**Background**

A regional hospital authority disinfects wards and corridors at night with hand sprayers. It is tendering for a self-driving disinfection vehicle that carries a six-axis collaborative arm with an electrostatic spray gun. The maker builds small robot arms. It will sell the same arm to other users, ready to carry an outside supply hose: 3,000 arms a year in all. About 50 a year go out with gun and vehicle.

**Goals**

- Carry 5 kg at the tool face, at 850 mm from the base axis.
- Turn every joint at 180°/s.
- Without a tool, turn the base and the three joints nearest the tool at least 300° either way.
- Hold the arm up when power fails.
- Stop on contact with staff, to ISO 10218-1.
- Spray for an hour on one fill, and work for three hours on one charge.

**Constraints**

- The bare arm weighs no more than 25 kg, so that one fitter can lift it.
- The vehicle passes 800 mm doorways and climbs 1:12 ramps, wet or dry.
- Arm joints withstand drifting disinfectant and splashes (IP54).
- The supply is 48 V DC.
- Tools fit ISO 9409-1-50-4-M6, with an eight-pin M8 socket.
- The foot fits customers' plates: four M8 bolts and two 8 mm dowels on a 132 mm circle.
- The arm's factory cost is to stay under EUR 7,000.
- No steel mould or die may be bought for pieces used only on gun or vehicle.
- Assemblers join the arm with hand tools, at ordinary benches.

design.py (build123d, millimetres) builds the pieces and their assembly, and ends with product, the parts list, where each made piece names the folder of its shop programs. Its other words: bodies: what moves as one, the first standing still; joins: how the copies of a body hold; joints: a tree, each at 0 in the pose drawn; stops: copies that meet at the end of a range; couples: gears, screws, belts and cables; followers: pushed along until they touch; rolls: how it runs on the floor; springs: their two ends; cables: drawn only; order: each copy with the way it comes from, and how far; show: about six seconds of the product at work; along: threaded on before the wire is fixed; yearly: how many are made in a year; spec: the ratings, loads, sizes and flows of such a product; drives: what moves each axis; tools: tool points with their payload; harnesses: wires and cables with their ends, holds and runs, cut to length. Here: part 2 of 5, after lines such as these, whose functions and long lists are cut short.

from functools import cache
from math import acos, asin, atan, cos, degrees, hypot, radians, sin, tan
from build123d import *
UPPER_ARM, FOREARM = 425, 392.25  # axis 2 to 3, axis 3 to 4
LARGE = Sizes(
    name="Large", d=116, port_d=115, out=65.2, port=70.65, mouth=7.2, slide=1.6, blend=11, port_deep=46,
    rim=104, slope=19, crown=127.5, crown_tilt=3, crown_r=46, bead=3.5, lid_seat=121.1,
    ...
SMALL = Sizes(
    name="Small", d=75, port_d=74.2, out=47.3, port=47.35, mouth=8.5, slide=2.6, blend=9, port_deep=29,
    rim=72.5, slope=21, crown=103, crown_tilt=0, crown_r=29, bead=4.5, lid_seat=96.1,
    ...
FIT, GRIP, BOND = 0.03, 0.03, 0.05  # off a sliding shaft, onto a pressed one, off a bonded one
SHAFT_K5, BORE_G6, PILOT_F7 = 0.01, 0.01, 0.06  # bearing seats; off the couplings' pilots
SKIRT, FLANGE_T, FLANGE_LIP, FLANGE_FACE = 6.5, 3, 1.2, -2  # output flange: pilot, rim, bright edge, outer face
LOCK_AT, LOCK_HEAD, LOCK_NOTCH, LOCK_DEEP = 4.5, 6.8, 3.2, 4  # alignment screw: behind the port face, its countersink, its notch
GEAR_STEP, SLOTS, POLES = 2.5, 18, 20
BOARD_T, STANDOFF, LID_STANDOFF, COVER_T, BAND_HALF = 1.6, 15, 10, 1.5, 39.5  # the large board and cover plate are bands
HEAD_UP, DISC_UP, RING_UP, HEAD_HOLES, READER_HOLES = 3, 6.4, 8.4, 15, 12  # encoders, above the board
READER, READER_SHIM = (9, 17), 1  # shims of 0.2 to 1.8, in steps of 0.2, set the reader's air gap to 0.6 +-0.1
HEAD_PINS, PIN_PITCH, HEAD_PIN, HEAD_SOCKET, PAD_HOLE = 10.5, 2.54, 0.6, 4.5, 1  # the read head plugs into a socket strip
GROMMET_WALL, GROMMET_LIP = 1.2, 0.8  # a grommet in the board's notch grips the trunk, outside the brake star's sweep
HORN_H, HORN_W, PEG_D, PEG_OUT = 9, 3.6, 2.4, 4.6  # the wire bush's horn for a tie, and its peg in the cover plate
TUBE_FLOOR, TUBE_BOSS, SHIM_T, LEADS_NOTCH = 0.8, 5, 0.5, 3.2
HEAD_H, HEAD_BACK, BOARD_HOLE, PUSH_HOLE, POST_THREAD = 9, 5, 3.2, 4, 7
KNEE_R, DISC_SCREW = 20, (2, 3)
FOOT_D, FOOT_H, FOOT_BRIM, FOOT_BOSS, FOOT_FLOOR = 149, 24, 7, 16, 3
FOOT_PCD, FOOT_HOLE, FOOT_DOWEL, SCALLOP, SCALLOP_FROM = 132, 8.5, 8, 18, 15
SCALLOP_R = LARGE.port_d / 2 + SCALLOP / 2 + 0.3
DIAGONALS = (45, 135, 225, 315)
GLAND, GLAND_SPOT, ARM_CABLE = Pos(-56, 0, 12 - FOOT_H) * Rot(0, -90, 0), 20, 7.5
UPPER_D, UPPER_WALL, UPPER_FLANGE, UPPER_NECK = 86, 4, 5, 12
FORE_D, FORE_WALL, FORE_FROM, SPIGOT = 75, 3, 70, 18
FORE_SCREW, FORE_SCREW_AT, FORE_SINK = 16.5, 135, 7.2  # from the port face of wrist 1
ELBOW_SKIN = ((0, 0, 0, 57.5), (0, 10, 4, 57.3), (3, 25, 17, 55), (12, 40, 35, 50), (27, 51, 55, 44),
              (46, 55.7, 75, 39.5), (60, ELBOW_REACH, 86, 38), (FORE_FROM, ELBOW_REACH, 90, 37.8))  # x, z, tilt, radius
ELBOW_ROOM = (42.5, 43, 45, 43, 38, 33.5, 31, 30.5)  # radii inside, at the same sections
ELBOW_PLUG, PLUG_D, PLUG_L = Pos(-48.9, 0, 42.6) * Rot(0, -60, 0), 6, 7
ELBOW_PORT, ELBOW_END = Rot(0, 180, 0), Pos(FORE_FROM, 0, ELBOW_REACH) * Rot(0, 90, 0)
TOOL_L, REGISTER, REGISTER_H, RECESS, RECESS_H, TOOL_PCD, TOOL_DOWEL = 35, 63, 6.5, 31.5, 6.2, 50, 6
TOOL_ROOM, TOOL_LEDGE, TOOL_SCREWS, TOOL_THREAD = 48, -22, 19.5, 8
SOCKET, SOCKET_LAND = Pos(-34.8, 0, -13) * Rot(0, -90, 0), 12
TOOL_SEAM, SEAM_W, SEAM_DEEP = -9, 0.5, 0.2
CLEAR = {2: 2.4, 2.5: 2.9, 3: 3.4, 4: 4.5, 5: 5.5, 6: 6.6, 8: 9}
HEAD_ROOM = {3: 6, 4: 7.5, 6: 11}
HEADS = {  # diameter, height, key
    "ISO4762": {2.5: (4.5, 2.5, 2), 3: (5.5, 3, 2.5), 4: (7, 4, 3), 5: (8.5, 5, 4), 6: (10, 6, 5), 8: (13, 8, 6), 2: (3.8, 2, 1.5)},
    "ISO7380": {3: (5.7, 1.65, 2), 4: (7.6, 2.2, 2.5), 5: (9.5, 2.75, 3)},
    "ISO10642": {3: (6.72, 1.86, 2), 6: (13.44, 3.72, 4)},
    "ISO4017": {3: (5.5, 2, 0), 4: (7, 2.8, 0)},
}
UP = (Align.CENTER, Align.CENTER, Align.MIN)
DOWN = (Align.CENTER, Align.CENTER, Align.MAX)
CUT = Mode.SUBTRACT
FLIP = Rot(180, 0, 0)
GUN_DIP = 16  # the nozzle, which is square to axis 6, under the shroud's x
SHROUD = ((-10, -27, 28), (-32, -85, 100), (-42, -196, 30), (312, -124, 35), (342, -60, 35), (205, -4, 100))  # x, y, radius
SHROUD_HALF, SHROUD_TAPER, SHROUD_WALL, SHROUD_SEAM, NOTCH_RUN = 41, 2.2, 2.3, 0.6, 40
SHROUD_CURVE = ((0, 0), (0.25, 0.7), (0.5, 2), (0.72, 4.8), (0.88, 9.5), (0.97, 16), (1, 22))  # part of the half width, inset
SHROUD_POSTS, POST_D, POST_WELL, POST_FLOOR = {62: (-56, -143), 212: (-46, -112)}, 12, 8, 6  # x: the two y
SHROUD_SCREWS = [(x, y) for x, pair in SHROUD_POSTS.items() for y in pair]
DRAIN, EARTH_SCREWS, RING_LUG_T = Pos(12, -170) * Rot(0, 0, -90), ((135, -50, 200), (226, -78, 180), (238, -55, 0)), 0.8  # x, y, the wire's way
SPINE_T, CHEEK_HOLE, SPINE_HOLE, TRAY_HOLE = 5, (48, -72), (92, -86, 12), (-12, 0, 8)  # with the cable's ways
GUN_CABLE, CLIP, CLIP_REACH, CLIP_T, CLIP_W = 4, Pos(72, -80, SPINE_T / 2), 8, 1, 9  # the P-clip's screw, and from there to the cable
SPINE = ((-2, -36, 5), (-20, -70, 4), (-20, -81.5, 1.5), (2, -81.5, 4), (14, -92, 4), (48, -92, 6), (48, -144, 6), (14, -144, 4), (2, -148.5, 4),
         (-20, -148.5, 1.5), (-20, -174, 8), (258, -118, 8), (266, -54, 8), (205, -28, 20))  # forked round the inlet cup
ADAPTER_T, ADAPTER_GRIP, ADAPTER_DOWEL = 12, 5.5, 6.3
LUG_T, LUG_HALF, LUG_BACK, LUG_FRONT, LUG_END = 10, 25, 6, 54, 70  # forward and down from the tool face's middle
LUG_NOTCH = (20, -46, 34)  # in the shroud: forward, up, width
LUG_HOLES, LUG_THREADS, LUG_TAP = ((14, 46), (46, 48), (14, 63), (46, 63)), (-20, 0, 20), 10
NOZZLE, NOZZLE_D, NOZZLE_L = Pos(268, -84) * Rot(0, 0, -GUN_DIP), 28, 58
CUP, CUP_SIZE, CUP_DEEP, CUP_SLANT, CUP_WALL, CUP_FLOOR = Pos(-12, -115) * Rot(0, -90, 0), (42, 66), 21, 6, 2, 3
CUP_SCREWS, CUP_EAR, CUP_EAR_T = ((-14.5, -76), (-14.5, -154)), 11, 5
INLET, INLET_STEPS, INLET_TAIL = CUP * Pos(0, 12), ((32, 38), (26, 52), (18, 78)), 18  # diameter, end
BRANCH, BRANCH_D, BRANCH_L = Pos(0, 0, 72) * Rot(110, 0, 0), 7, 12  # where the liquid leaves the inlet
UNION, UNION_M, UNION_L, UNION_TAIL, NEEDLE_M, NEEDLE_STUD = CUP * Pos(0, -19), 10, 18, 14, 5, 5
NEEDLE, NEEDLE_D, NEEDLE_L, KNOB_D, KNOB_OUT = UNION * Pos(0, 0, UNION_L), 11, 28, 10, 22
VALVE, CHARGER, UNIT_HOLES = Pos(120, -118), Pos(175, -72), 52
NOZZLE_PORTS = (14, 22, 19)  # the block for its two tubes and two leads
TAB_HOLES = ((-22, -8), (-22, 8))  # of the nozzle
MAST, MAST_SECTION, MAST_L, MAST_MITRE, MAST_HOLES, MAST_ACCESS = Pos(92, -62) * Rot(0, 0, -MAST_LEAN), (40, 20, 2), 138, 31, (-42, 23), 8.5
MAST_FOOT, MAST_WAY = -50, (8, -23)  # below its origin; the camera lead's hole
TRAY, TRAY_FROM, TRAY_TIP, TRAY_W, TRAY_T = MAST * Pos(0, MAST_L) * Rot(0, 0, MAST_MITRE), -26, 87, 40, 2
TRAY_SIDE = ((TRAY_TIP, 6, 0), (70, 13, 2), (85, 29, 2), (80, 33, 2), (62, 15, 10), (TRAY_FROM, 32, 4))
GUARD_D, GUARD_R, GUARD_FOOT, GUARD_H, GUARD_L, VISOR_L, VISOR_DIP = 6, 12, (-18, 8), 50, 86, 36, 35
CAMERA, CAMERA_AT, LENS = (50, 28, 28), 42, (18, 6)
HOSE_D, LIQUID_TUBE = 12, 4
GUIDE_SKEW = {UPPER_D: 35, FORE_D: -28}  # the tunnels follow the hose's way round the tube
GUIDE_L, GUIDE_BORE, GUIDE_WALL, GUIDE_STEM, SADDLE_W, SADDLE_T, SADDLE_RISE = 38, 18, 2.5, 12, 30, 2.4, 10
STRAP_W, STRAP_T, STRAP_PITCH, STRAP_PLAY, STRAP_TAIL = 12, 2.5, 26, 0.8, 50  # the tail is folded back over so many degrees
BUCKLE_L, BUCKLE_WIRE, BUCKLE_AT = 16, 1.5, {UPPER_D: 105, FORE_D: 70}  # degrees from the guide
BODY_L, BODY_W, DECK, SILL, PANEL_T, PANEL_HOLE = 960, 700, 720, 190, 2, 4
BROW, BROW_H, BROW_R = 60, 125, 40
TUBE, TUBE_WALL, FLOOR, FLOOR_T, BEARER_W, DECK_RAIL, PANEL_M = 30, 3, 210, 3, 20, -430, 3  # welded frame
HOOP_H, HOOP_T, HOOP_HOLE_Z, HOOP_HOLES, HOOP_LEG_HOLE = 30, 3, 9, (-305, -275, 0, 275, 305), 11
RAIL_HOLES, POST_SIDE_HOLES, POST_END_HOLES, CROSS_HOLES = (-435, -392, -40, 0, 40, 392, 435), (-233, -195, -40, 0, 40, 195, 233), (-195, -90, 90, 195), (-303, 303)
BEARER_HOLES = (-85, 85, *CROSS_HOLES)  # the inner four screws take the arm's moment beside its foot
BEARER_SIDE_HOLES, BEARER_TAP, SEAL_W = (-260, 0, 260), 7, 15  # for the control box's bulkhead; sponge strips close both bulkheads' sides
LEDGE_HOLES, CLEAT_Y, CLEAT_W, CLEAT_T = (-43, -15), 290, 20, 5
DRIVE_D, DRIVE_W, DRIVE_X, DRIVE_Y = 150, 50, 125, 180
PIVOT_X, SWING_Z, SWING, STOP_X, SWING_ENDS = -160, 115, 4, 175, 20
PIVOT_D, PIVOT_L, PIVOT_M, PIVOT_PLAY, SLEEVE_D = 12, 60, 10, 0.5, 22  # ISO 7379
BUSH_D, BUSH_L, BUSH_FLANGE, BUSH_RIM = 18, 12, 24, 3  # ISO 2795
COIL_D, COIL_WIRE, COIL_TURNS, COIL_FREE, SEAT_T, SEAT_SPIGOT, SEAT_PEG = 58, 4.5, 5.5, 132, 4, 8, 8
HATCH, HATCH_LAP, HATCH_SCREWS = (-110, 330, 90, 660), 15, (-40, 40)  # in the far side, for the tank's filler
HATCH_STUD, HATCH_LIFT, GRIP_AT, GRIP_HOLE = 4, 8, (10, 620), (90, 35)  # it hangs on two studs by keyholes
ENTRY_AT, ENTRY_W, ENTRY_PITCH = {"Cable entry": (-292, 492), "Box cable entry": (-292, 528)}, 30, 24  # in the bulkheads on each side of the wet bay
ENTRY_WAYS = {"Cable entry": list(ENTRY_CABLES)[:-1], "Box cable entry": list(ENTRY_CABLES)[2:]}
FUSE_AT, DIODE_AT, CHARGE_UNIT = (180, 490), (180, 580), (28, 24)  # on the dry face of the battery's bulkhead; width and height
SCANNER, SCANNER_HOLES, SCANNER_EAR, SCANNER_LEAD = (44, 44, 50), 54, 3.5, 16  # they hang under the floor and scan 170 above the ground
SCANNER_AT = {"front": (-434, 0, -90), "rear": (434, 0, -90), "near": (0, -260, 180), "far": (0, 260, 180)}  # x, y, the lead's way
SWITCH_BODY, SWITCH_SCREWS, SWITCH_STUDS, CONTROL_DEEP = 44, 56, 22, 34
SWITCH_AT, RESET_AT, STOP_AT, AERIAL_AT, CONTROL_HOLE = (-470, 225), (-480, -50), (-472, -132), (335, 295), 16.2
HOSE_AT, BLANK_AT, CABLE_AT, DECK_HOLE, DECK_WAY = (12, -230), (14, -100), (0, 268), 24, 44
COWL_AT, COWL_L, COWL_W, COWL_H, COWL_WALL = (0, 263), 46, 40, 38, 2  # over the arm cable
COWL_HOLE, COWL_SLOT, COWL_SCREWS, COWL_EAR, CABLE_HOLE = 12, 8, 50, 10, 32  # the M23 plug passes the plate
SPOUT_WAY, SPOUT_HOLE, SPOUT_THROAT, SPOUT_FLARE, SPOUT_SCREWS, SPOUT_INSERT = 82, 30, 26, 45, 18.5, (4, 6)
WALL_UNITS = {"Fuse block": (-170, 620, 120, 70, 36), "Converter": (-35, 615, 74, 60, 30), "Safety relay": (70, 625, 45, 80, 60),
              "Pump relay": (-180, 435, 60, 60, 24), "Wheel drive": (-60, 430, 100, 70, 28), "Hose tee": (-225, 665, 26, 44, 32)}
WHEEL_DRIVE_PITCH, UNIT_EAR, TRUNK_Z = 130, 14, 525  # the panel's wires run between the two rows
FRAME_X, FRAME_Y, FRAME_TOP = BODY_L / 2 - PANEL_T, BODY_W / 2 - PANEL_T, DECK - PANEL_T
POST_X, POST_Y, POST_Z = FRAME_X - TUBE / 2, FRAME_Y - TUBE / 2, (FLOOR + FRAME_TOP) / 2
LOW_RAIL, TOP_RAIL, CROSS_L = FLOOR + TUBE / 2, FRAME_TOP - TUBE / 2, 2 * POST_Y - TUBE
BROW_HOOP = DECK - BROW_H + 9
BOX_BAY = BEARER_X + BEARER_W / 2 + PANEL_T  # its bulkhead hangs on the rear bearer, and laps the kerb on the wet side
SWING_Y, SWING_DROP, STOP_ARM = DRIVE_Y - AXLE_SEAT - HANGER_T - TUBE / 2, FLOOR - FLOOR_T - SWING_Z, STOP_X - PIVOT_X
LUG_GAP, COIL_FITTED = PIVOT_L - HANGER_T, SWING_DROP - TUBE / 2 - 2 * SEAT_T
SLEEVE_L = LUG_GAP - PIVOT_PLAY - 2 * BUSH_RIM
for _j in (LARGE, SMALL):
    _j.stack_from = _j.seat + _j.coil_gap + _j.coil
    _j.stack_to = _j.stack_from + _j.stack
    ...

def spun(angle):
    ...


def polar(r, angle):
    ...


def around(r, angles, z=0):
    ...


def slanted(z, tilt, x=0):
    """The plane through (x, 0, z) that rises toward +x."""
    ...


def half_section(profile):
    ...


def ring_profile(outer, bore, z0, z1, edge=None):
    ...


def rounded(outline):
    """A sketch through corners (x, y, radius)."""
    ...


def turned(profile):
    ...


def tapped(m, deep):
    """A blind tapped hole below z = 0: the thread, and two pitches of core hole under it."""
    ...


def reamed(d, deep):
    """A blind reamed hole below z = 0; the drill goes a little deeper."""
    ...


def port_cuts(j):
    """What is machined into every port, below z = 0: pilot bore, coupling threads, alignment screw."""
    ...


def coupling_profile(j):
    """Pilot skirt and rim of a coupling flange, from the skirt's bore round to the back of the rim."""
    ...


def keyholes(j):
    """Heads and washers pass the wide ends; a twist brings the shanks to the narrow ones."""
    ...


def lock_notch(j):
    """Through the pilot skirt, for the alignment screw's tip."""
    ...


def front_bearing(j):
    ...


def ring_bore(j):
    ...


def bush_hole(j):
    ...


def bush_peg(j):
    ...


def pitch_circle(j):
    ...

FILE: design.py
def make_flexspline(j):
    d = pitch_circle(j)
    with BuildPart() as hat:
        revolve(half_section([(d - 1.2, j.spline + 0.5), (d + 0.4, j.spline + 0.5), (d + 0.4, j.race), (d - 0.2, j.race), (d - 0.2, j.brim + 0.3),
                              (j.brim_bore, j.brim + 0.3), (j.brim_bore, j.brim), (j.gear_d, j.brim), (j.gear_d, j.plate), (j.brim_bore, j.plate),
                              (j.brim_bore, j.brim + 0.8), (d - 1.2, j.brim + 0.8)]), Axis.Z)
        with Locations(around(j.gear_pcd / 2, j.gear_clock, j.plate)):
            Hole(CLEAR[j.m] / 2)
    return hat.part


def make_wave_generator(j):  # its oval is drawn round
    d, foot, top = pitch_circle(j) - 1.3, j.spline + 1, j.race + 1
    with BuildPart() as cam:
        revolve(half_section(ring_profile(d, j.cam_seat, foot, top, 0.3)), Axis.Z)
        for z in (foot, top - 1):  # between the races of the flexible bearing
            revolve(half_section(ring_profile(0.94 * d, 0.8 * d, z, z + 1)), Axis.Z, mode=CUT)
    return cam.part


def make_bearing_inner(j):
    return turned(ring_profile(j.bearing_split - 0.2, j.shaft, 0, j.bearing_w))


def make_bearing_outer(j):
    return turned(ring_profile(j.bearing_d, j.bearing_split + 0.2, 0, j.bearing_w, 0.3))


def make_bearing_spring(j):
    """Takes up the gear's length tolerance behind the front bearing. Drawn free, a little into flange and outer ring."""
    outer, bore, thick, high = j.preload
    low = front_bearing(j) - (j.preload_gap + high) / 2
    return turned([(bore, low), (outer, low + high - thick), (outer, low + high), (bore, low + thick)])


def make_stator(j):
    with BuildPart() as stack:
        revolve(half_section(ring_profile(j.stator - BOND, j.gap_d, j.stack_from, j.stack_to)), Axis.Z)
        with Locations((0, 0, j.stack_from)), PolarLocations(j.gap_d / 2, SLOTS, 180 / SLOTS):
            Box(2.4, 1.2, j.stack, align=UP, mode=CUT)
    return stack.part


def make_windings(j):
    outer, inner = j.stator - 2 * j.stator_rim, j.gap_d + 2.6
    with BuildPart() as windings:
        for face, end in ((j.stack_from, j.stack_from - j.coil), (j.stack_to, j.stack_to + j.coil)):
            revolve(half_section([(inner, face), (outer, face), (outer, end, 1), (inner, end, 1)]), Axis.Z)
            with Locations((0, 0, end)), PolarLocations((outer + inner) / 4, SLOTS, 180 / SLOTS):
                Box(outer - inner, 1, 1.5 * j.coil, mode=CUT)  # between the coils
    return windings.part


def make_rotor(j):
    outer = j.gap_d - 1.2
    with BuildPart() as rotor:
        revolve(half_section(ring_profile(outer, j.rotor_bore, j.stack_from - 2, j.stack_to + 2)), Axis.Z)
        with Locations((0, 0, j.stack_from - 2)), PolarLocations(outer / 2, POLES):
            Box((outer - j.rotor_bore) / 2, 0.5, j.stack + 4, align=UP, mode=CUT)  # between the magnets
    return rotor.part


# ---------------------------------------------------------------- board, encoders, cover plate
def head_place(j):
    """The read head's origin lies on the disc's edge, at the board's face."""
    return spun(j.head_at) * Pos(j.disc / 2, 0, j.parts)


def head_screws(j):
    return [head_place(j) * Pos(HEAD_BACK, y, 0) for y in (-HEAD_HOLES / 2, HEAD_HOLES / 2)]


def make_board_grommet(j):
    waist = j.trunk + 2 * GROMMET_WALL
    lip = waist + 2 * GROMMET_LIP
    return turned([(j.trunk, -3), (waist, -3), (lip, 0), (waist, 0), (waist, BOARD_T), (lip, BOARD_T), (lip, BOARD_T + 1.5, 0.5), (j.trunk, BOARD_T + 1.5)])


def make_drive_board(j):
    with BuildPart() as board:
        with BuildSketch():
            Circle(j.board_d / 2)
            Rectangle(j.d, 2 * BAND_HALF, mode=Mode.INTERSECT)
            Circle(j.board_hole / 2, mode=CUT)
            with Locations((j.notch_r, 0)):  # the wires drop to the port here
                Circle(j.trunk / 2 + GROMMET_WALL, mode=CUT)
                Rectangle(2 * j.trunk, j.trunk, align=(Align.MIN, Align.CENTER), mode=CUT)
            if j is SMALL:  # the motor's leads come up here; they pass beside the large board
                SlotCenterPoint(polar(j.d / 2, j.leads_at), polar(j.notch_r, j.leads_at), LEADS_NOTCH, mode=CUT)
            with Locations([flat(head_place(j) * Pos(HEAD_PINS, k * PIN_PITCH)) for k in range(-2, 3)]):
                Circle(PAD_HOLE / 2, mode=CUT)
            with Locations(around(j.post_r, j.posts)):
                Circle(BOARD_HOLE / 2, mode=CUT)
            with Locations([(p.position.X, p.position.Y) for p in head_screws(j)]):
                Circle(CLEAR[2.5] / 2, mode=CUT)
            with Locations(polar(j.solenoid_r, j.brake_at)):
                Circle(PUSH_HOLE / 2, mode=CUT)
        extrude(amount=BOARD_T)
    return board.part


def disc_screw(j):
    """The set screw's top; its key comes over the housing's low rim."""
    return spun(j.key_at) * Pos((j.disc_seat - FIT) / 2 + DISC_SCREW[1], 0, (HEAD_UP + DISC_UP) / 2) * Rot(0, 90, 0)


def make_encoder_disc(j):
    hub = j.disc_seat + 7
    with BuildPart() as disc:
        revolve(half_section([(j.disc_seat, HEAD_UP), (hub, HEAD_UP), (hub, DISC_UP), (j.disc, DISC_UP), (j.disc, DISC_UP + 0.5),
                              (hub, DISC_UP + 0.5), (hub, RING_UP - 1), (j.disc_seat, RING_UP - 1)]), Axis.Z)
        with Locations(disc_screw(j) * Pos(0, 0, 1)):
            Cylinder(DISC_SCREW[0] / 2, DISC_SCREW[1] + 2, align=DOWN, mode=CUT)
    return disc.part


def make_read_head():
    with BuildPart() as head:
        with BuildSketch(Plane.XY.offset(HEAD_UP)):
            Polygon((-4, -6), (1, -10), (9, -10), (9, 10), (1, 10), (-4, 6), align=None)
        extrude(amount=HEAD_H)
        with Locations((1, 0, DISC_UP + 0.25)):  # the fork
            Box(6, 22, 1.7, align=(Align.MAX, Align.CENTER, Align.CENTER), mode=CUT)
        with Locations((HEAD_BACK, 0, 0)), GridLocations(0, HEAD_HOLES, 1, 2):
            Hole(CLEAR[2.5] / 2)
        with Locations((HEAD_PINS, 0, HEAD_UP + 6)), GridLocations(0, PIN_PITCH, 1, 5):  # pins, bent down into the socket
            Box(HEAD_PIN, HEAD_PIN, HEAD_UP + 5, align=DOWN)
            Box(2, HEAD_PIN, HEAD_PIN, align=(Align.MAX, Align.CENTER, Align.MAX))
    return head.part


def make_head_socket():
    with BuildPart() as socket:
        Box(PIN_PITCH, 5 * PIN_PITCH, HEAD_SOCKET, align=UP)
        with GridLocations(0, PIN_PITCH, 1, 5):
            Cylinder(HEAD_PIN / 2, BOARD_T + 1.2, align=DOWN)
            with Locations((0, 0, 0.5)):
                Box(HEAD_PIN, HEAD_PIN, HEAD_SOCKET, align=UP, mode=CUT)
    return socket.part


def make_head_spacer():
    return turned(ring_profile(4.5, 2.5, 0, HEAD_UP))


def make_magnet_ring(j):
    return turned(ring_profile(j.ring, ring_bore(j), RING_UP, RING_UP + 2))


def reader_place(j):
    return spun(j.reader_at) * Pos(j.ring / 2 + 1, 0, j.cover - READER_SHIM)


def make_ring_reader():
    with BuildPart() as reader:
        with BuildSketch():
            RectangleRounded(*READER, 1)
        extrude(amount=-3)
        with GridLocations(0, READER_HOLES, 1, 2):
            Hole(1)
    return reader.part


def make_reader_shim():
    with BuildPart() as shim:
        with BuildSketch():
            RectangleRounded(*READER, 1)
            with GridLocations(0, READER_HOLES, 1, 2):
                Circle(CLEAR[2] / 2, mode=CUT)
        extrude(amount=READER_SHIM)
    return shim.part


def cover_outline(j):
    """Corners (x, y, radius), clear of plugs, read head and solenoid."""
    if j is LARGE:
        e = BAND_HALF
        return [(e, e, 4.5), (-e, e, 4.5), (-e, 31, 3), (-30, 28, 2), (-30, -31, 1), (-e, -31, 3), (-e, -e, 4.5), (e, -e, 4.5),
                (e, -30.5, 3), (29, -30.5, 3), (34, 0, 60), (29, 30.5, 3), (e, 30.5, 3)]
    ear = ((17, -4, 1.5), (j.post_r + 3.4, -4, 3.4), (j.post_r + 3.4, 4, 3.4), (17, 4, 1.5))
    between = {67.5: [(*polar(15, 122), 8)], 180: [(*polar(20, 236), 12)], 292.5: [(*polar(19, a), 12) for a in (-20, 20)]}
    return [corner for a in j.posts for corner in [(*tuple((spun(a) * Pos(x, y)).position)[:2], r) for x, y, r in ear] + between[a]]


def cover_holes(j):
    """(x, y, diameter)"""
    reader = [(*tuple((reader_place(j) * Pos(0, y)).position)[:2], CLEAR[2]) for y in (-READER_HOLES / 2, READER_HOLES / 2)]
    window = [(-20, 0, 13)] if j is LARGE else []  # to see the disc
    return [(0, 0, bush_hole(j)), (bush_peg(j), 0, PEG_D + 0.2)] + [(*polar(j.post_r, a), BOARD_HOLE) for a in j.posts] + reader + window


def make_cover_plate(j):
    with BuildPart() as plate:
        extrude(rounded(cover_outline(j)), COVER_T)
        for x, y, d in cover_holes(j):
            with Locations((x, y, COVER_T)):
                Hole(d / 2)
    return plate.part


# ---------------------------------------------------------------- foot, tubes, elbow, tool flange
def foot_profile():
    return [(0, -FOOT_H), (FOOT_D, -FOOT_H, 0.5), (FOOT_D, FOOT_BRIM - FOOT_H), (FOOT_D - 3, FOOT_BOSS - FOOT_H), (LARGE.port_d, FOOT_BOSS - FOOT_H),
            (LARGE.port_d, 0, 0.3), (LARGE.pilot, 0, 0.5), (LARGE.pilot, FOOT_FLOOR - FOOT_H), (0, FOOT_FLOOR - FOOT_H)]


def make_foot():
    """Its port face lies on z = 0."""
    with BuildPart() as foot:
        revolve(half_section(foot_profile()), Axis.Z)
        add(port_cuts(LARGE), mode=CUT)
        with BuildSketch(Plane.XY.offset(FOOT_BRIM - FOOT_H)):  # the brim is milled down between the four bosses
            for angle in DIAGONALS:
                with BuildLine(mode=Mode.PRIVATE):
                    way = CenterArc((0, 0), SCALLOP_R, angle + SCALLOP_FROM, 90 - 2 * SCALLOP_FROM)
                SlotArc(way, SCALLOP)
        extrude(amount=FOOT_H, mode=CUT)
        with Locations(around(FOOT_PCD / 2, DIAGONALS)):
            Hole(FOOT_HOLE / 2)
        with Locations(around(FOOT_PCD / 2, (90, 270))):
            Hole(FOOT_DOWEL / 2)
        with Locations(GLAND):
            Cylinder(GLAND_SPOT / 2, 30, align=UP, mode=CUT)
            Cylinder(6, 16, align=DOWN, mode=CUT)
    return foot.part


def make_gland():
    with BuildPart() as gland:
        revolve(half_section([(ARM_CABLE, -8), (12, -8), (12, 5.5), (16, 5.5), (16, 17), (12, 22), (ARM_CABLE, 22)]), Axis.Z)
        for z, high in ((0, 3.5), (6, 8)):
            with BuildSketch(Plane.XY.offset(z)):
                RegularPolygon(7.5, 6, major_radius=False)
                Circle(5, mode=CUT)
            extrude(amount=high)
    return gland.part


def tube_flange_profile():
    bore, spigot = UPPER_D - 2 * UPPER_WALL - 5, UPPER_D - 2 * UPPER_WALL - 0.3
    return [(LARGE.pilot - 3, -SKIRT), (LARGE.pilot - PILOT_F7, -SKIRT, 0.5), (LARGE.pilot - PILOT_F7, 0), (LARGE.d, 0, 0.3), (LARGE.d, UPPER_FLANGE, 1),
            (UPPER_D, UPPER_FLANGE, 2), (UPPER_D, UPPER_NECK), (spigot, UPPER_NECK), (spigot, UPPER_NECK + 5, 0.8),
            (bore, UPPER_NECK + 5, 0.5), (bore, FLANGE_FACE, 0.5), (LARGE.pilot - 3, FLANGE_FACE)]


def make_tube_flange():
    """Welded on as a plain ring. Faces, pilots, holes and notches of both are then cut in line, which makes axes 2 and 3 parallel."""
    with BuildPart() as flange:
        revolve(half_section(tube_flange_profile()), Axis.Z)
        extrude(lock_notch(LARGE), LOCK_DEEP, mode=CUT)
        with Locations(around(LARGE.pcd / 2, LARGE.clock)):
            Hole(CLEAR[4] / 2)
    return flange.part


def upper_tube_profile():
    return ring_profile(UPPER_D, UPPER_D - 2 * UPPER_WALL, UPPER_NECK, UPPER_ARM - 2 * LARGE.port - UPPER_NECK)


def make_upper_tube():
    return turned(upper_tube_profile())


def bend_loft(rows):
    with BuildPart() as bend:
        for x, z, tilt, r in rows:
            with BuildSketch(Plane((x, 0, z), x_dir=(0, 1, 0), z_dir=slanted(z, -tilt).z_dir)):
                Circle(r)
        loft()
    return bend.part


@cache
def elbow_core():
    """The room in the elbow, with a print at each end."""
    with BuildPart() as core:
        add(bend_loft([(*row[:3], r) for row, r in zip(ELBOW_SKIN, ELBOW_ROOM)]))
        Cylinder(ELBOW_ROOM[0] + 0.5, 20, align=DOWN)
        with Locations(ELBOW_END):
            Cylinder(ELBOW_ROOM[-1] + 0.5, SPIGOT + 20, align=UP)
    return core.part


def fore_bore():
    return FORE_D - 2 * FORE_WALL + 0.5


def fore_plug():
    return fore_bore() - 2 * BOND


def elbow_screw_place():
    """The screw that clocks the forearm tube on the elbow, in line with the one at the wrist."""
    return ELBOW_END * Pos(0, 0, SPIGOT / 2 + FORE_SCREW) * Rot(0, 180, 0) * fore_screw_place()


def make_elbow():
    with BuildPart() as elbow:
        add(bend_loft(ELBOW_SKIN))
        with Locations(ELBOW_END):  # spigot for the forearm tube
            add(turned([(0, 0), (fore_plug(), 0), (fore_plug(), SPIGOT, 0.8), (0, SPIGOT)]))
        add(elbow_core(), mode=CUT)
        with Locations(ELBOW_PORT):
            add(port_cuts(LARGE), mode=CUT)
        with Locations(ELBOW_PLUG):
            Cylinder(PLUG_D / 2, 28, mode=CUT)
        with Locations(elbow_screw_place()):
            Cylinder(1.5, 9, align=DOWN, mode=CUT)
    return elbow.part


def make_elbow_plug():
    with BuildPart() as plug:
        revolve(half_section([(0, -PLUG_L), (PLUG_D, -PLUG_L, 0.5), (PLUG_D, 0), (PLUG_D + 2.8, 0), (PLUG_D + 2.8, 0.8, 0.5), (0, 0.8)]), Axis.Z)
        with BuildSketch(Plane.XY.offset(0.8)):
            RegularPolygon(1.5, 6, major_radius=False)
        extrude(amount=-3, mode=CUT)
    return plug.part


def forearm_length():
    return FOREARM - FORE_FROM - SMALL.port - SMALL.mouth - 1.5


def forearm_tube_profile():
    length, seat, raw = forearm_length(), SPIGOT + 1, FORE_D - 2 * FORE_WALL
    return [(fore_bore(), 0, 0.5), (FORE_D, 0), (FORE_D, length), (fore_bore(), length, 0.5), (fore_bore(), length - seat),
            (raw, length - seat), (raw, seat), (fore_bore(), seat)]


def fore_screw_place():
    """In the frame of wrist 1's port face."""
    return spun(FORE_SCREW_AT) * Pos(FORE_D / 2 - 0.2, 0, FORE_SCREW) * Rot(0, 90, 0)


def fore_screw_holes():
    return [Pos(FORE_D / 2, 0, z) * Rot(0, 90, 0) for z in (FORE_SCREW - SMALL.mouth - 1.5, forearm_length() - SPIGOT / 2)]


def make_forearm_tube():
    """From the wrist's end."""
    with BuildPart() as tube:
        revolve(half_section(forearm_tube_profile()), Axis.Z)
        with Locations(fore_screw_holes()):
            CounterSinkHole(CLEAR[3] / 2, FORE_SINK / 2, 6, 90)
    return tube.part


def end_ring_profile():
    j, plug = SMALL, fore_plug()
    top = j.mouth + 1.5 + SPIGOT
    return coupling_profile(j) + [(j.hub, FLANGE_T), (j.hub, j.mouth), (FORE_D, j.mouth), (FORE_D, j.mouth + 1.5), (plug, j.mouth + 1.5),
                                  (plug, top, 0.8), (plug - 9, top, 0.5), (plug - 9, j.mouth + 4), (j.hub - 8, j.mouth + 4, 0.5),
                                  (j.hub - 8, FLANGE_FACE, 0.5), (j.pilot - 3, FLANGE_FACE)]


def make_end_ring():
    with BuildPart() as ring:
        revolve(half_section(end_ring_profile()), Axis.Z)
        extrude(keyholes(SMALL), FLANGE_T, mode=CUT)
        extrude(lock_notch(SMALL), LOCK_DEEP, mode=CUT)
        with Locations(fore_screw_place()):
            Cylinder(1.5, 9, align=DOWN, mode=CUT)
    return ring.part


def tool_flange_profile():
    face, rim = -TOOL_L, SMALL.d - 0.4
    seam = rim - 2 * SEAM_DEEP
    return [(0, face + RECESS_H), (RECESS, face + RECESS_H), (RECESS, face, 0.5), (REGISTER - FIT, face, 0.8), (REGISTER - FIT, face + REGISTER_H),
            (rim, face + REGISTER_H, 1), (rim, TOOL_SEAM), (seam, TOOL_SEAM), (seam, TOOL_SEAM + SEAM_W), (rim, TOOL_SEAM + SEAM_W),
            (rim, 0, 0.3), (SMALL.pilot, 0, 0.5), (SMALL.pilot, -SKIRT - 0.5), (TOOL_ROOM, -SKIRT - 0.5),
            (TOOL_ROOM, TOOL_LEDGE), (32, TOOL_LEDGE), (32, TOOL_LEDGE - 3), (0, TOOL_LEDGE - 3)]


def make_tool_flange():
    """Its port face lies on z = 0."""
    with BuildPart() as flange:
        revolve(half_section(tool_flange_profile()), Axis.Z)
        add(port_cuts(SMALL), mode=CUT)
        with Locations([p * FLIP for p in around(TOOL_PCD / 2, DIAGONALS, -TOOL_L)]):
            add(tapped(6, TOOL_THREAD), mode=CUT)
        with Locations(Pos(-TOOL_PCD / 2, 0, -TOOL_L) * FLIP):
            add(reamed(TOOL_DOWEL, RECESS_H), mode=CUT)
        with Locations(around(TOOL_SCREWS, (90, 270), TOOL_LEDGE)):
            add(tapped(3, 6), mode=CUT)
        with BuildSketch(Plane(SOCKET * Rot(90, 0, 0))):  # the socket's land has bevelled edges
            Polygon((-SOCKET_LAND / 2, 0), (SOCKET_LAND / 2, 0), (SOCKET_LAND / 2 + 4, 4), (-SOCKET_LAND / 2 - 4, 4), align=None)
        extrude(amount=SMALL.d / 2, both=True, mode=CUT)
        with Locations(SOCKET):
            Cylinder(4, 14, align=DOWN, mode=CUT)
    return flange.part


def make_tool_board():
    with BuildPart() as board:
        Cylinder(TOOL_ROOM / 2 - 0.5, BOARD_T, align=UP)
        with Locations(around(TOOL_SCREWS, (90, 270))):
            Hole(BOARD_HOLE / 2)
    return board.part


def make_tool_socket():
    """IEC 61076-2-104, M8 with eight pins."""
    with BuildPart() as socket:
        revolve(half_section([(0, -6), (8, -6), (8, 0), (10, 0), (10, 1), (8, 1), (8, 8, 0.4), (5.6, 8), (5.6, 2), (0, 2)]), Axis.Z)
        with Locations((0, 0, 2), *around(1.8, [k * 360 / 7 for k in range(7)], 2)):
            Cylinder(0.3, 5, align=UP)
    return socket.part


# ---------------------------------------------------------------- fasteners
def make_screw(kind, m, length):
    head, high, key = HEADS[kind][m]
    shank = [(0, -length), (m, -length, 0.12 * m)]
    top = {"ISO4762": [(m, 0), (head, 0), (head, high, 0.1 * m), (0, high)],
           "ISO7380": [(m, 0), (head, 0), (head, 0.15 * high), (0.8 * head, 0.65 * high), (0.5 * head, high), (0, high)],
           "ISO10642": [(m, -high), (head, 0), (0, 0)]}[kind]
    with BuildPart() as screw:
        revolve(half_section(shank + top), Axis.Z)
        with BuildSketch(Plane.XY.offset(top[-1][1])):
            RegularPolygon(key / 2, 6, major_radius=False)
        extrude(amount=-0.55 * high, mode=CUT)
    return screw.part


def make_set_screw(m, length):
    with BuildPart() as screw:
        revolve(half_section([(0, -length), (m, -length, 0.12 * m), (m, 0), (0, 0)]), Axis.Z)
        with BuildSketch():
            RegularPolygon(0.45 * m / 2, 6, major_radius=False)
        extrude(amount=-0.4 * length, mode=CUT)
    return screw.part


def make_coupling_screw(j):
    """Hexagon screw with a captive washer; the washer's face lies on z = 0."""
    flats, high, _ = HEADS["ISO4017"][j.m]
    tip = j.washer_t - j.coupling_length
    with BuildPart() as screw:
        revolve(half_section([(0, tip), (j.m, tip, 0.4), (j.m, 0), (j.washer, 0), (j.washer, j.washer_t), (0, j.washer_t)]), Axis.Z)
        with BuildSketch(Plane.XY.offset(j.washer_t)):
            RegularPolygon(flats / 2, 6, major_radius=False, rotation=30)
        extrude(amount=high)
    return screw.part


def make_thumb_screw():
    """M3 x 8, captive: its waist turns freely in the hatch's thread."""
    return turned([(0, -8), (PANEL_M, -8, 0.4), (PANEL_M, -2 * PANEL_T), (2.2, -2 * PANEL_T), (2.2, 0), (12, 0, 0.3), (12, 2.5, 0.3), (0, 2.5)])


def make_shoulder_screw(d, length, m, tail, head, high):
    """The end of its shoulder lies on z = 0."""
    with BuildPart() as screw:
        revolve(half_section([(0, -tail), (m, -tail, 0.12 * m), (m, 0), (d - FIT, 0), (d - FIT, length), (head, length), (head, length + high, 0.1 * m),
                              (0, length + high)]), Axis.Z)
        with BuildSketch(Plane.XY.offset(length + high)):
            RegularPolygon(d / 4, 6, major_radius=False)
        extrude(amount=-0.55 * high, mode=CUT)
    return screw.part


def make_standoff(length):
    with BuildPart() as standoff:
        with BuildSketch():
            RegularPolygon(2.75, 6, major_radius=False, rotation=30)
        extrude(amount=length)
        Cylinder(1.5, 6, align=DOWN)
        with Locations((0, 0, length)):
            Cylinder(1.5, 7, align=DOWN, mode=CUT)
    return standoff.part


def make_dowel(d, length):
    return turned([(0, 0), (d, 0, 0.5), (d, length, 0.5), (0, length)])


def make_nut(m, flats, high, insert=0):
    with BuildPart() as nut:
        with BuildSketch():
            RegularPolygon(flats / 2, 6, major_radius=False)
            Circle(m / 2, mode=CUT)
        extrude(amount=high)
        if insert:
            revolve(half_section([(m, high), (0.94 * flats, high), (0.8 * flats, high + insert), (m, high + insert)]), Axis.Z)
    return nut.part


def make_insert(m, length):
    return turned(ring_profile(m + 1, m, -length, 0))


# ---------------------------------------------------------------- spray gun
def flat(place):
    return tuple(place.position)[:2]


@cache
def shroud_dome(side, wall):
    """One half of the shroud, from the seam out to its flat cheek; with a wall, the room inside it."""
    with BuildPart() as dome:
        for up, inset in SHROUD_CURVE:
            z = -wall / 2 + (SHROUD_HALF - wall / 2) * up
            with BuildSketch(slanted(side * z, -side * SHROUD_TAPER * up)):
                add(rounded(SHROUD))
                if inset or wall:
                    offset(amount=-inset - wall * (1 - 0.9 * up ** 3))
        loft()
    return dome.part


def shroud_notches(side):
    """Place, width, depth and corner radius; each runs along its x. For nozzle, cup and drain in both halves, for the lug in one and the mast in the other."""
    gap, cup_at = 1.5, Pos(CUP.position) * spun(180)
    if side > 0:
        bracket = (spun(-GUN_DIP) * Pos(*LUG_NOTCH[:2]) * spun(90), LUG_NOTCH[2], SPINE_T / 2 + LUG_T + gap, 0)
    else:
        bracket = (MAST * Pos(0, 30) * spun(90), MAST_SECTION[0] + 2 * gap, SPINE_T / 2 + MAST_SECTION[1] + gap, 0)
    half_round = lambda place, r: (place, 2 * r, r, r)
    return [half_round(NOZZLE * Pos(36, 0), NOZZLE_D / 2 + gap), half_round(DRAIN, 4), (cup_at, CUP_SIZE[1] + 1, CUP_SIZE[0] / 2 + 0.5, CUP_SIZE[0] / 2 + 0.5), bracket]


def cheek(side, wall=0):
    return slanted(side * (SHROUD_HALF - wall), -side * SHROUD_TAPER)


def make_shroud(side):
    with BuildPart() as half:
        add(shroud_dome(side, 0))
        add(shroud_dome(side, SHROUD_WALL), mode=CUT)
        split(bisect_by=Plane.XY.offset(side * SHROUD_SEAM / 2), keep=Keep.TOP if side > 0 else Keep.BOTTOM)
        for place, wide, deep, r in shroud_notches(side):
            with BuildSketch(Plane(place * Rot(0, 90, 0))):
                if not r:
                    Rectangle(2 * deep, wide)
                elif wide > 2 * r:
                    SlotOverall(wide, 2 * r, rotation=90)
                else:
                    Circle(r)
            extrude(amount=NOTCH_RUN, mode=CUT)
        if side > 0:  # for the screws and the cable
            with Locations(SHROUD_SCREWS):
                Hole(POST_WELL / 2)
            with Locations(Location(cheek(side)) * Pos(*CHEEK_HOLE)):
                Cylinder(TRAY_HOLE[2] / 2, 4 * SHROUD_WALL, mode=CUT)
    return half.part


def post_length(x):
    return SHROUD_HALF - SHROUD_WALL - x * tan(radians(SHROUD_TAPER)) - SPINE_T / 2


def post_profile(length):
    return [(5, 0), (POST_D, 0), (POST_D, length), (POST_WELL, length), (POST_WELL, POST_FLOOR), (5, POST_FLOOR)]


def make_shroud_post(x):
    """Bonded into a cheek. On the left its bore takes an insert, on the right its well a screw's head."""
    with BuildPart() as post:
        revolve(half_section(post_profile(SHROUD_HALF)), Axis.Z)
        split(bisect_by=slanted(post_length(x), -SHROUD_TAPER), keep=Keep.BOTTOM)
    return post.part


def lug_screws():
    return [spun(-GUN_DIP) * Pos(ahead, -down) for ahead, down in LUG_HOLES]


def mast_screws():
    return [MAST * Pos(0, up) for up in MAST_HOLES]


def gun_unit_screws():
    return [NOZZLE * Pos(*h) for h in TAB_HOLES] + [p * Pos(s * UNIT_HOLES / 2, 0) for p in (VALVE, CHARGER) for s in (-1, 1)]


def earth_screws():
    return [Pos(x, y, SPINE_T / 2) * spun(angle) for x, y, angle in EARTH_SCREWS]


def spine_threads():
    return [flat(p) for p in lug_screws() + mast_screws() + gun_unit_screws() + earth_screws() + [CLIP]] + list(CUP_SCREWS)


def make_gun_spine():
    with BuildPart() as spine:
        extrude(rounded(SPINE), SPINE_T)
        with Locations(SHROUD_SCREWS):
            Hole(CLEAR[4] / 2)
        with Locations(SPINE_HOLE[:2]):
            Hole(SPINE_HOLE[2] / 2)
        with Locations(spine_threads()):
            Hole(2)
    return spine.part

def adapter_profile():
    return [(0, -4), (RECESS - FIT, -4, 0.5), (RECESS - FIT, 0), (REGISTER, 0, 0.5), (REGISTER, ADAPTER_T, 0.5), (0, ADAPTER_T)]


def lug_place():
    """In the adapter's frame."""
    return Location(Plane((-SPINE_T / 2, 0, 0), x_dir=(0, 1, 0), z_dir=(-1, 0, 0)))


def lug_heads():
    return [Pos(-(SPINE_T + LUG_T) / 2, y, 4.5) * FLIP for y in LUG_THREADS]


def make_gun_adapter():
    """On the ISO 9409-1-50-4-M6 face."""
    with BuildPart() as adapter:
        revolve(half_section(adapter_profile()), Axis.Z)
        with Locations(around(TOOL_PCD / 2, DIAGONALS, ADAPTER_T)):
            CounterBoreHole(CLEAR[6] / 2, HEAD_ROOM[6] / 2, ADAPTER_T - ADAPTER_GRIP)
        with Locations(lug_heads()):
            Hole(CLEAR[4] / 2)
            Cylinder(HEAD_ROOM[4] / 2, ADAPTER_T, align=UP, mode=CUT)
        with Locations(Pos(-TOOL_PCD / 2, 0, 0) * FLIP):
            add(reamed(TOOL_DOWEL, ADAPTER_DOWEL), mode=CUT)
    return adapter.part


def lug_outline():
    return [(-LUG_HALF, -ADAPTER_T, 0), (-LUG_HALF, -27, 3), (LUG_BACK, -27, 3), (LUG_BACK, -LUG_END, 6), (LUG_FRONT, -LUG_END, 6),
            (LUG_FRONT, -32, 6), (LUG_HALF + 2, -ADAPTER_T, 0)]


def make_gun_lug():
    """A plate from the adapter down to the spine."""
    with BuildPart() as lug:
        extrude(rounded(lug_outline()), LUG_T)
        with Locations([(ahead, -down) for ahead, down in LUG_HOLES]):
            Hole(CLEAR[4] / 2)
        with Locations([Pos(x, -ADAPTER_T, LUG_T / 2) * Rot(-90, 0, 0) for x in LUG_THREADS]):
            add(tapped(4, LUG_TAP), mode=CUT)
    return lug.part


def barrel_unit(profile):
    """A round unit along x, with a tab that lies on the spine."""
    with BuildPart() as unit:
        with Locations(Rot(0, 90, 0)):
            add(turned(profile))
        with BuildSketch(Plane.XY.offset(SPINE_T / 2)):
            Polygon((-29, -13), (1, -12), (1, 12), (-29, 13), align=None)
            with Locations(TAB_HOLES):
                Circle(CLEAR[4] / 2, mode=CUT)
        extrude(amount=3)
    return unit.part


def make_nozzle():
    end = NOZZLE_L
    with BuildPart() as nozzle:
        add(barrel_unit([(3, 0), (NOZZLE_D, 0, 1), (NOZZLE_D, end - 4), (20, end + 2), (14, end + 2), (8, end - 8), (4, end - 8), (2.4, end - 3), (1, end - 3)]))
        with Locations((0, 0, 4)):
            Box(*NOZZLE_PORTS, align=(Align.MIN, Align.CENTER, Align.MIN))
    return nozzle.part


def make_inlet_cup():
    wide, high = CUP_SIZE
    with BuildPart() as cup:
        with BuildSketch(Plane.XY.offset(-CUP_FLOOR)):
            SlotOverall(high, wide, rotation=90)
        extrude(amount=2 * CUP_DEEP)
        with BuildSketch(Plane.YZ.offset(-SPINE_T / 2 - CUP_EAR_T)):  # its ears lie on the spine's left face
            screws = [(y - CUP.position.Y, CUP.position.X - x) for x, y in CUP_SCREWS]
            with Locations((0, screws[0][1])):
                RectangleRounded(2 * screws[0][0] + CUP_EAR, CUP_EAR, 1.5)
            with Locations(screws):
                Circle(CLEAR[4] / 2, mode=CUT)
        extrude(amount=CUP_EAR_T)
        with BuildSketch():
            SlotOverall(high - 2 * CUP_WALL, wide - 2 * CUP_WALL, rotation=90)
        extrude(amount=2 * CUP_DEEP, mode=CUT)
        split(bisect_by=Plane(Pos(0, 0, CUP_DEEP) * Rot(-CUP_SLANT, 0, 0)), keep=Keep.BOTTOM)
        for fitting, neck in ((INLET, 16), (UNION, UNION_M)):
            with Locations(CUP.inverse() * fitting):
                Hole(neck / 2 + 0.2)
    return cup.part


def make_inlet():
    """The air goes on through its M16 neck, the liquid leaves by the branch."""
    starts = (0, *[end for _, end in INLET_STEPS])
    steps = [corner for (d, end), start in zip(INLET_STEPS, starts) for corner in ((d, start), (d, end, 1.5))]
    with BuildPart() as inlet:
        revolve(half_section([(4, -INLET_TAIL), (12, -INLET_TAIL), (12, -10), (16, -10), (16, 0), *steps, (4, starts[-1])]), Axis.Z)
        with Locations(BRANCH * Pos(0, 0, 3)):
            Cylinder(BRANCH_D / 2, BRANCH_L - 3, align=UP)
    return inlet.part


def make_liquid_union():
    port = UNION_L - NEEDLE_STUD - 2
    with BuildPart() as union:
        revolve(half_section([(LIQUID_TUBE, -UNION_TAIL), (UNION_M, -UNION_TAIL, 0.5), (UNION_M, UNION_L, 0.5), (NEEDLE_M, UNION_L), (NEEDLE_M, port), (LIQUID_TUBE, port)]), Axis.Z)
        with BuildSketch():
            RegularPolygon(6.5, 6, major_radius=False)
            Circle(NEEDLE_M / 2 + 1, mode=CUT)
        extrude(amount=UNION_L - 6)
    return union.part


def make_needle_valve():
    """Its stud screws into the union."""
    with BuildPart() as valve:
        revolve(half_section([(2.5, -NEEDLE_STUD), (NEEDLE_M, -NEEDLE_STUD), (NEEDLE_M, 0), (NEEDLE_D, 0, 1), (NEEDLE_D, NEEDLE_L, 1.5), (2.5, NEEDLE_L)]), Axis.Z)
    return valve.part


def make_needle_knob():
    """With its lock nut; it stands on the valve's side."""
    with BuildPart() as knob:
        revolve(half_section([(0, 0), (7, 0), (7, 8), (KNOB_D, 8), (KNOB_D, 10.5), (5, 10.5), (5, KNOB_OUT - 8), (KNOB_D, KNOB_OUT - 8, 0.5),
                              (KNOB_D, KNOB_OUT, 1), (0, KNOB_OUT)]), Axis.Z)
        Cylinder(NEEDLE_D / 2, NEEDLE_L, rotation=(0, 90, 0), mode=CUT)
    return knob.part


def make_gun_unit(wide, high):
    with BuildPart() as unit:
        with BuildSketch():
            RectangleRounded(UNIT_HOLES + 10, 14, 3)
            with GridLocations(UNIT_HOLES, 0, 2, 1):
                Circle(CLEAR[4] / 2, mode=CUT)
        extrude(amount=3)
        with BuildSketch():
            RectangleRounded(UNIT_HOLES - 12, wide, 2)
        extrude(amount=high)
    return unit.part


def make_cable_clip():
    """Its screw stands on the origin, and the cable runs along x."""
    r = GUN_CABLE / 2 + CLIP_T
    with BuildPart() as clip:
        with BuildSketch(Plane.YZ):
            with Locations((CLIP_REACH, 0)):
                Rectangle(CLIP_REACH + CLIP_W / 2, 2 * CLIP_T, align=(Align.MAX, Align.MIN))
            with Locations((CLIP_REACH, r)):
                Circle(r)
                Circle(GUN_CABLE / 2, mode=CUT)
        extrude(amount=CLIP_W / 2, both=True)
        Hole(CLEAR[4] / 2)
    return clip.part


def make_mast():
    wide, deep, wall = MAST_SECTION
    with BuildPart() as mast:
        with BuildSketch(Plane.XY.offset(MAST_FOOT)):
            Rectangle(wide, deep)
            Rectangle(wide - 2 * wall, deep - 2 * wall, mode=CUT)
        extrude(amount=MAST_L - MAST_FOOT + wide)
        with Locations(Pos(MAST_WAY[0], 0, MAST_WAY[1]) * Rot(90, 0, 0)):
            Cylinder(MAST_ACCESS / 2, deep, align=UP, mode=CUT)
        split(bisect_by=slanted(MAST_L, MAST_MITRE), keep=Keep.BOTTOM)
        with Locations([Pos(0, 0, z) * Rot(-90, 0, 0) for z in MAST_HOLES]):
            Hole(CLEAR[4] / 2)
            Cylinder(MAST_ACCESS / 2, deep, align=UP, mode=CUT)  # the heads pass the outer wall
    return mast.part


def make_camera_tray():
    """A channel along x."""
    tall = 2 * GUARD_H
    with BuildPart() as tray:
        with BuildSketch(Plane.YZ.offset(TRAY_FROM)):
            for inset, mode in ((0, Mode.ADD), (TRAY_T, CUT)):
                with Locations((0, inset)):
                    RectangleRounded(TRAY_W - 2 * inset, tall, 2 * TRAY_T - inset, align=(Align.CENTER, Align.MIN), mode=mode)
        extrude(amount=TRAY_TIP - TRAY_FROM)
        with BuildSketch(Plane.XZ):
            add(rounded([(TRAY_FROM, -1, 0), (TRAY_TIP, -1, 0), *TRAY_SIDE]))
        extrude(amount=TRAY_W, both=True, mode=Mode.INTERSECT)
        with Locations((CAMERA_AT, 0, 0)):
            Hole(CLEAR[4] / 2)
        with Locations(TRAY_HOLE[:2]):
            Hole(TRAY_HOLE[2] / 2)
    return tray.part


def guard_path():
    """(x, z) of the rod's corners: up the tray's side, level over the camera, and down as a visor beyond the horn."""
    back, (ahead, down) = GUARD_FOOT[0], polar(VISOR_L, VISOR_DIP)
    return [GUARD_FOOT, (back, GUARD_H), (back + GUARD_L, GUARD_H), (back + GUARD_L + ahead, GUARD_H - down)]


def make_camera_guard():
    with BuildPart() as guard:
        with BuildLine(Plane.XZ) as way:
            FilletPolyline(*guard_path(), radius=GUARD_R)
        with BuildSketch(Plane((GUARD_FOOT[0], 0, GUARD_FOOT[1]))):
            Circle(GUARD_D / 2)
        sweep(path=way.line)
    return guard.part


def make_camera():
    with BuildPart() as camera:
        Box(*CAMERA, align=UP)
        fillet(camera.edges().filter_by(Axis.X), 4)
        with Locations(Pos(CAMERA[0] / 2, 0, CAMERA[2] / 2) * Rot(0, 90, 0)):
            Cylinder(LENS[0] / 2, LENS[1], align=UP)
        Cylinder(2, 8, align=UP, mode=CUT)
    return camera.part


def guide_eye(tube):
    """From the tube's axis to the hose's."""
    return tube / 2 + SADDLE_T + STRAP_T + STRAP_PLAY + GUIDE_WALL + GUIDE_BORE / 2


def tunnel_place(tube):
    return Pos(guide_eye(tube), 0) * Rot(GUIDE_SKEW[tube], 0, 0)


def over_saddle(tube, out=0):
    """The line that a taut strap takes round tube and saddle, or so far outside it."""
    r, crown = tube / 2 + out, tube / 2 + out + SADDLE_T - SADDLE_RISE
    leaves = degrees(acos(1 - SADDLE_T / SADDLE_RISE))
    (x0, y0), (x1, y1) = polar(r, leaves), polar(crown, leaves)
    with BuildSketch() as loop:
        with BuildLine():
            ThreePointArc((x0, y0), (-r, 0), (x0, -y0))
            Line((x0, -y0), (SADDLE_RISE + x1, -y1))
            ThreePointArc((SADDLE_RISE + x1, -y1), (SADDLE_RISE + crown, 0), (SADDLE_RISE + x1, y1))
            Line((SADDLE_RISE + x1, y1), (x0, y0))
        make_face()
    return loop.sketch


def tunnel_core():
    """Half of the tunnel's bore, from its waist out to a flared mouth."""
    half = GUIDE_L / 2
    return turned([(0, 0), (GUIDE_BORE, 0), (GUIDE_BORE + 0.5, half - 3), (GUIDE_BORE + 2.4, half), (0, half)])


def stem_core(tube):
    """The stem is hollow from the tube's side, up to the tunnel's wall."""
    d, low, high = GUIDE_STEM - 2 * GUIDE_WALL, tube / 2 - 1, guide_eye(tube) - GUIDE_BORE / 2 - GUIDE_WALL
    return Rot(0, 90, 0) * turned([(0, low), (d + 0.3, low), (d, high, 0.6), (0, high)])


def make_hose_guide(tube):
    """A saddle for two straps, and on a stem between them a tunnel with flared mouths."""
    half, outer = GUIDE_L / 2, GUIDE_BORE + 2 * GUIDE_WALL
    with BuildPart() as guide:
        with BuildSketch():
            add(over_saddle(tube))
            Rectangle(tube, SADDLE_W, align=(Align.MIN, Align.CENTER), mode=Mode.INTERSECT)
        extrude(amount=half, both=True)
        with BuildSketch(Plane.YZ):
            Circle(GUIDE_STEM / 2)
        extrude(amount=guide_eye(tube))
        Cylinder(tube / 2, GUIDE_L, mode=CUT)
        with Locations(tunnel_place(tube)):
            Cylinder(outer / 2, GUIDE_L)
            with Locations(Rot(), FLIP):
                add(tunnel_core(), mode=CUT)
        add(stem_core(tube), mode=CUT)
    return guide.part


def buckle_bars(tube):
    """Their radius, and their angle from the buckle's middle."""
    r = tube / 2 + STRAP_T + BUCKLE_WIRE / 2 - 0.5
    return r, degrees(asin(BUCKLE_L / 2 / r))


def buckle_place(tube):
    r, half = buckle_bars(tube)
    return spun(BUCKLE_AT[tube]) * Pos(polar(r, half)[0], 0) * Rot(0, 90, 0)


def sector(start, end, r):
    with BuildSketch() as wedge:
        Polygon((0, 0), polar(r, start), polar(r, (start + end) / 2), polar(r, end), align=None)
    return wedge.sketch


def make_hose_strap(tube):
    """One end is sewn round a bar of the buckle; the other is drawn round the second bar and folded back onto itself."""
    (r, half), middle = buckle_bars(tube), BUCKLE_AT[tube]
    with BuildPart() as strap:
        with BuildSketch():
            Circle(tube / 2 + 2 * STRAP_T)
            add(sector(middle + half, middle + half + STRAP_TAIL, tube), mode=Mode.INTERSECT)
            add(over_saddle(tube, STRAP_T))
            add(sector(middle - half, middle + half, tube), mode=CUT)
            with Locations([polar(r, middle + s * half) for s in (-1, 1)]):
                Circle(r - tube / 2 - 0.1)
                Circle(BUCKLE_WIRE / 2, mode=CUT)
            add(over_saddle(tube), mode=CUT)
        extrude(amount=STRAP_W / 2, both=True)
    return strap.part


def make_strap_buckle():
    with BuildPart() as buckle:
        with BuildSketch(mode=Mode.PRIVATE) as way:
            RectangleRounded(STRAP_W + 2 * BUCKLE_WIRE, BUCKLE_L, BUCKLE_WIRE)
        with BuildSketch(Plane.YZ), Locations((BUCKLE_L / 2, 0)):
            Circle(BUCKLE_WIRE / 2)
        sweep(path=way.wire())
    return buckle.part


# ---------------------------------------------------------------- vehicle
def frame_tubes():
    """Length, and where the tapped holes lie along z in the faces toward -x and -y; they are drilled once the frame is welded."""
    return {"Post": (FRAME_TOP - FLOOR, POST_END_HOLES, POST_SIDE_HOLES), "Long rail": (2 * POST_X - TUBE, (), RAIL_HOLES),
            "Cross rail": (CROSS_L, CROSS_HOLES, ()), "Wheel rail": (FRAME_X - BOX_BAY, (), ())}


def bearer_threads():
    return [Pos(0, BEARER_W / 2, z) * Rot(-90, 0, 0) for z in BEARER_SIDE_HOLES]


def make_arm_bearer():
    with BuildPart() as bar:
        Box(TUBE, BEARER_W, CROSS_L)
        with Locations([Pos(0, 0, z) * Rot(0, 90, 0) for z in BEARER_HOLES]):
            Hole(3)
        with Locations(bearer_threads()):
            add(tapped(PANEL_M, BEARER_TAP), mode=CUT)
    return bar.part


def tube_section():
    with BuildSketch() as section:
        RectangleRounded(TUBE, TUBE, TUBE_WALL + 1)
        RectangleRounded(TUBE - 2 * TUBE_WALL, TUBE - 2 * TUBE_WALL, 1, mode=CUT)
    return section.sketch


def make_frame_tube(name):
    length, in_x, in_y = frame_tubes()[name]
    with BuildPart() as tube:
        extrude(tube_section(), length / 2, both=True)
        for face in [Pos(0, 0, z) * Rot(0, -90, 0) for z in in_x] + [Pos(0, 0, z) * Rot(90, 0, 0) for z in in_y]:
            with Locations(face):
                Cylinder(PANEL_M / 2, TUBE, align=UP, mode=CUT)
    return tube.part


def make_swing_arm():
    """Along z from its pivot; its top looks toward -x."""
    with BuildPart() as arm:
        extrude(Pos(0, 0, -SWING_ENDS) * tube_section(), STOP_ARM + 2 * SWING_ENDS)
        for z, d in ((0, SLEEVE_D), (STOP_ARM, CLEAR[8])):
            with Locations(Pos(0, 0, z) * Rot(90, 0, 0)):
                Hole(d / 2)
        with Locations(Pos(0, 0, DRIVE_X - PIVOT_X) * Rot(0, -90, 0)):
            Cylinder(SEAT_PEG / 2, TUBE, align=UP, mode=CUT)
    return arm.part


def make_pivot_sleeve():
    return turned(ring_profile(SLEEVE_D, BUSH_D, -SLEEVE_L / 2, SLEEVE_L / 2))


def make_pivot_bush():
    bore, seat, end = PIVOT_D + FIT, BUSH_D + GRIP, BUSH_RIM - BUSH_L
    return turned([(bore, end), (seat, end, 0.4), (seat, 0), (BUSH_FLANGE, 0), (BUSH_FLANGE, BUSH_RIM), (bore, BUSH_RIM, 0.4)])


def make_wheel_spring():
    return turned(ring_profile(COIL_D, COIL_D - 2 * COIL_WIRE, 0, COIL_FITTED))


def spring_seat_profile():
    collar, top = COIL_D - 2 * COIL_WIRE - 1, SEAT_T + SEAT_SPIGOT
    return [(0, -2.8), (SEAT_PEG - 0.2, -2.8, 0.5), (SEAT_PEG - 0.2, 0), (COIL_D + 1, 0), (COIL_D + 1, SEAT_T), (collar, SEAT_T), (collar, top, 1.5), (0, top)]


def make_spring_seat():
    """A disc with a collar inside the spring, and a peg for the arm or the floor."""
    return turned(spring_seat_profile())


def bow(reach, half, radius, thick):
    """A U of strip, seen from above: its ends on x = 0, its back toward -x."""
    with BuildSketch() as strip:
        RectangleRounded(2 * reach, 2 * half, radius)
        RectangleRounded(2 * (reach - thick), 2 * (half - thick), radius - thick, mode=CUT)
        split(bisect_by=Plane.YZ, keep=Keep.BOTTOM)
    return strip.sketch


def hoop_screws(proud=0):
    """On the hoop's outer face, or so far outside it."""
    z = HOOP_HOLE_Z
    return ([Pos(-BROW - proud, y, z) * Rot(0, -90, 0) for y in HOOP_HOLES]
            + [Pos(-HOOP_LEG_HOLE, s * (FRAME_Y + proud), z) * Rot(-s * 90, 0, 0) for s in (-1, 1)])


def brow_hoops():
    return [Pos(-FRAME_X, 0, BROW_HOOP), Pos(-FRAME_X, 0, FRAME_TOP) * FLIP]


def brow_screws():
    return [hoop * screw for hoop in brow_hoops() for screw in hoop_screws(PANEL_T)]


def make_hoop():
    with BuildPart() as hoop:
        extrude(bow(BROW, FRAME_Y, BROW_R - PANEL_T, HOOP_T), HOOP_H)
        with Locations(hoop_screws()):
            Cylinder(PANEL_M / 2, 2 * HOOP_T, mode=CUT)
    return hoop.part


def make_brow():
    """Drawn in its place."""
    with BuildPart() as brow:
        extrude(Pos(-BODY_L / 2, 0, DECK - BROW_H) * bow(BROW, BODY_W / 2, BROW_R, PANEL_T), BROW_H - PANEL_T)
        with Locations(brow_screws()):
            Cylinder(PANEL_HOLE / 2, 4 * PANEL_T, mode=CUT)
    return brow.part


def make_bumper_band():
    """The skin on a bumper's hoop, flush with the side panels."""
    with BuildPart() as band:
        extrude(Pos(-PANEL_T, 0) * bow(BROW, BODY_W / 2, BROW_R, PANEL_T), HOOP_H + PANEL_T)
        with Locations(hoop_screws(PANEL_T)):
            Cylinder(PANEL_HOLE / 2, 4 * PANEL_T, mode=CUT)
    return band.part


def ledge_screws():
    return [(x, s * CLEAT_Y) for s in (-1, 1) for x in LEDGE_HOLES]


def scanner_places():
    return [Pos(x, y, FLOOR - FLOOR_T) * spun(angle) * FLIP for x, y, angle in SCANNER_AT.values()]


def scanner_screws():
    return [p * Pos(s * SCANNER_HOLES / 2, 0, SCANNER_EAR) for p in scanner_places() for s in (-1, 1)]


def cowl_screws():
    return [(COWL_AT[0] + s * COWL_SCREWS / 2, COWL_AT[1]) for s in (-1, 1)]


def spout_screws():
    return [Pos(*HOSE_AT) * spun(SPOUT_WAY) * Pos(0, s * SPOUT_SCREWS) for s in (-1, 1)]


def switch_screws():
    return [(SWITCH_AT[0], SWITCH_AT[1] + s * SWITCH_SCREWS / 2) for s in (-1, 1)]


def bulkhead_screws():
    """(y, z)"""
    return [(y, z) for z in (LOW_RAIL, TOP_RAIL) for y in CROSS_HOLES]


def box_bulkhead_screws(rail):
    """(y, z)"""
    return [(y, rail) for y in (CROSS_HOLES if rail == LOW_RAIL else BEARER_SIDE_HOLES)]


def wall_units():
    """Piece, y and z of each copy."""
    places = [(name, y, z) for name, (y, z, *_) in WALL_UNITS.items()]
    name, y, z = places[-2]
    return places[:-1] + [(name, y + WHEEL_DRIVE_PITCH, z), places[-1]]


def wall_screws():
    """(y, z); the last two are the tee's."""
    spans = [(*at, UNIT_HOLES) for at in (FUSE_AT, DIODE_AT)] + [(y, z, WALL_UNITS[name][2] + UNIT_EAR) for name, y, z in wall_units()]
    return [(y + s * span / 2, z) for y, z, span in spans for s in (-1, 1)]


def entry_hole(entry):
    return ENTRY_PITCH * len(ENTRY_WAYS[entry]) + 10, ENTRY_W


def side_screws():
    """(x, z)"""
    return [(x, z) for z in (LOW_RAIL, TOP_RAIL) for x in RAIL_HOLES] + [(s * POST_X, POST_Z + z) for s in (-1, 1) for z in POST_SIDE_HOLES]


def hatch_screws(rail):
    """(x, z) on the far side, where they take the place of panel screws: studs above, captive thumb screws below."""
    return [(x, rail) for x in HATCH_SCREWS]


def far_screws():
    return [(x, z) for x, z in side_screws() if abs(x) > HATCH_SCREWS[1]]


def keyhole(x, z):
    """It hangs on a stud at (x, z), whose head passes once it is lifted."""
    slot, wide = HATCH_STUD / 2 + 0.5, 4.5
    side = [(wide, -HATCH_LIFT - wide, 3), (wide, wide - HATCH_LIFT, 1), (slot, wide - HATCH_LIFT, 0.5), (slot, HATCH_STUD / 2, 2)]
    return [(x + s * dx, z + dz, r) for s in (1, -1) for dx, dz, r in side[::s]]
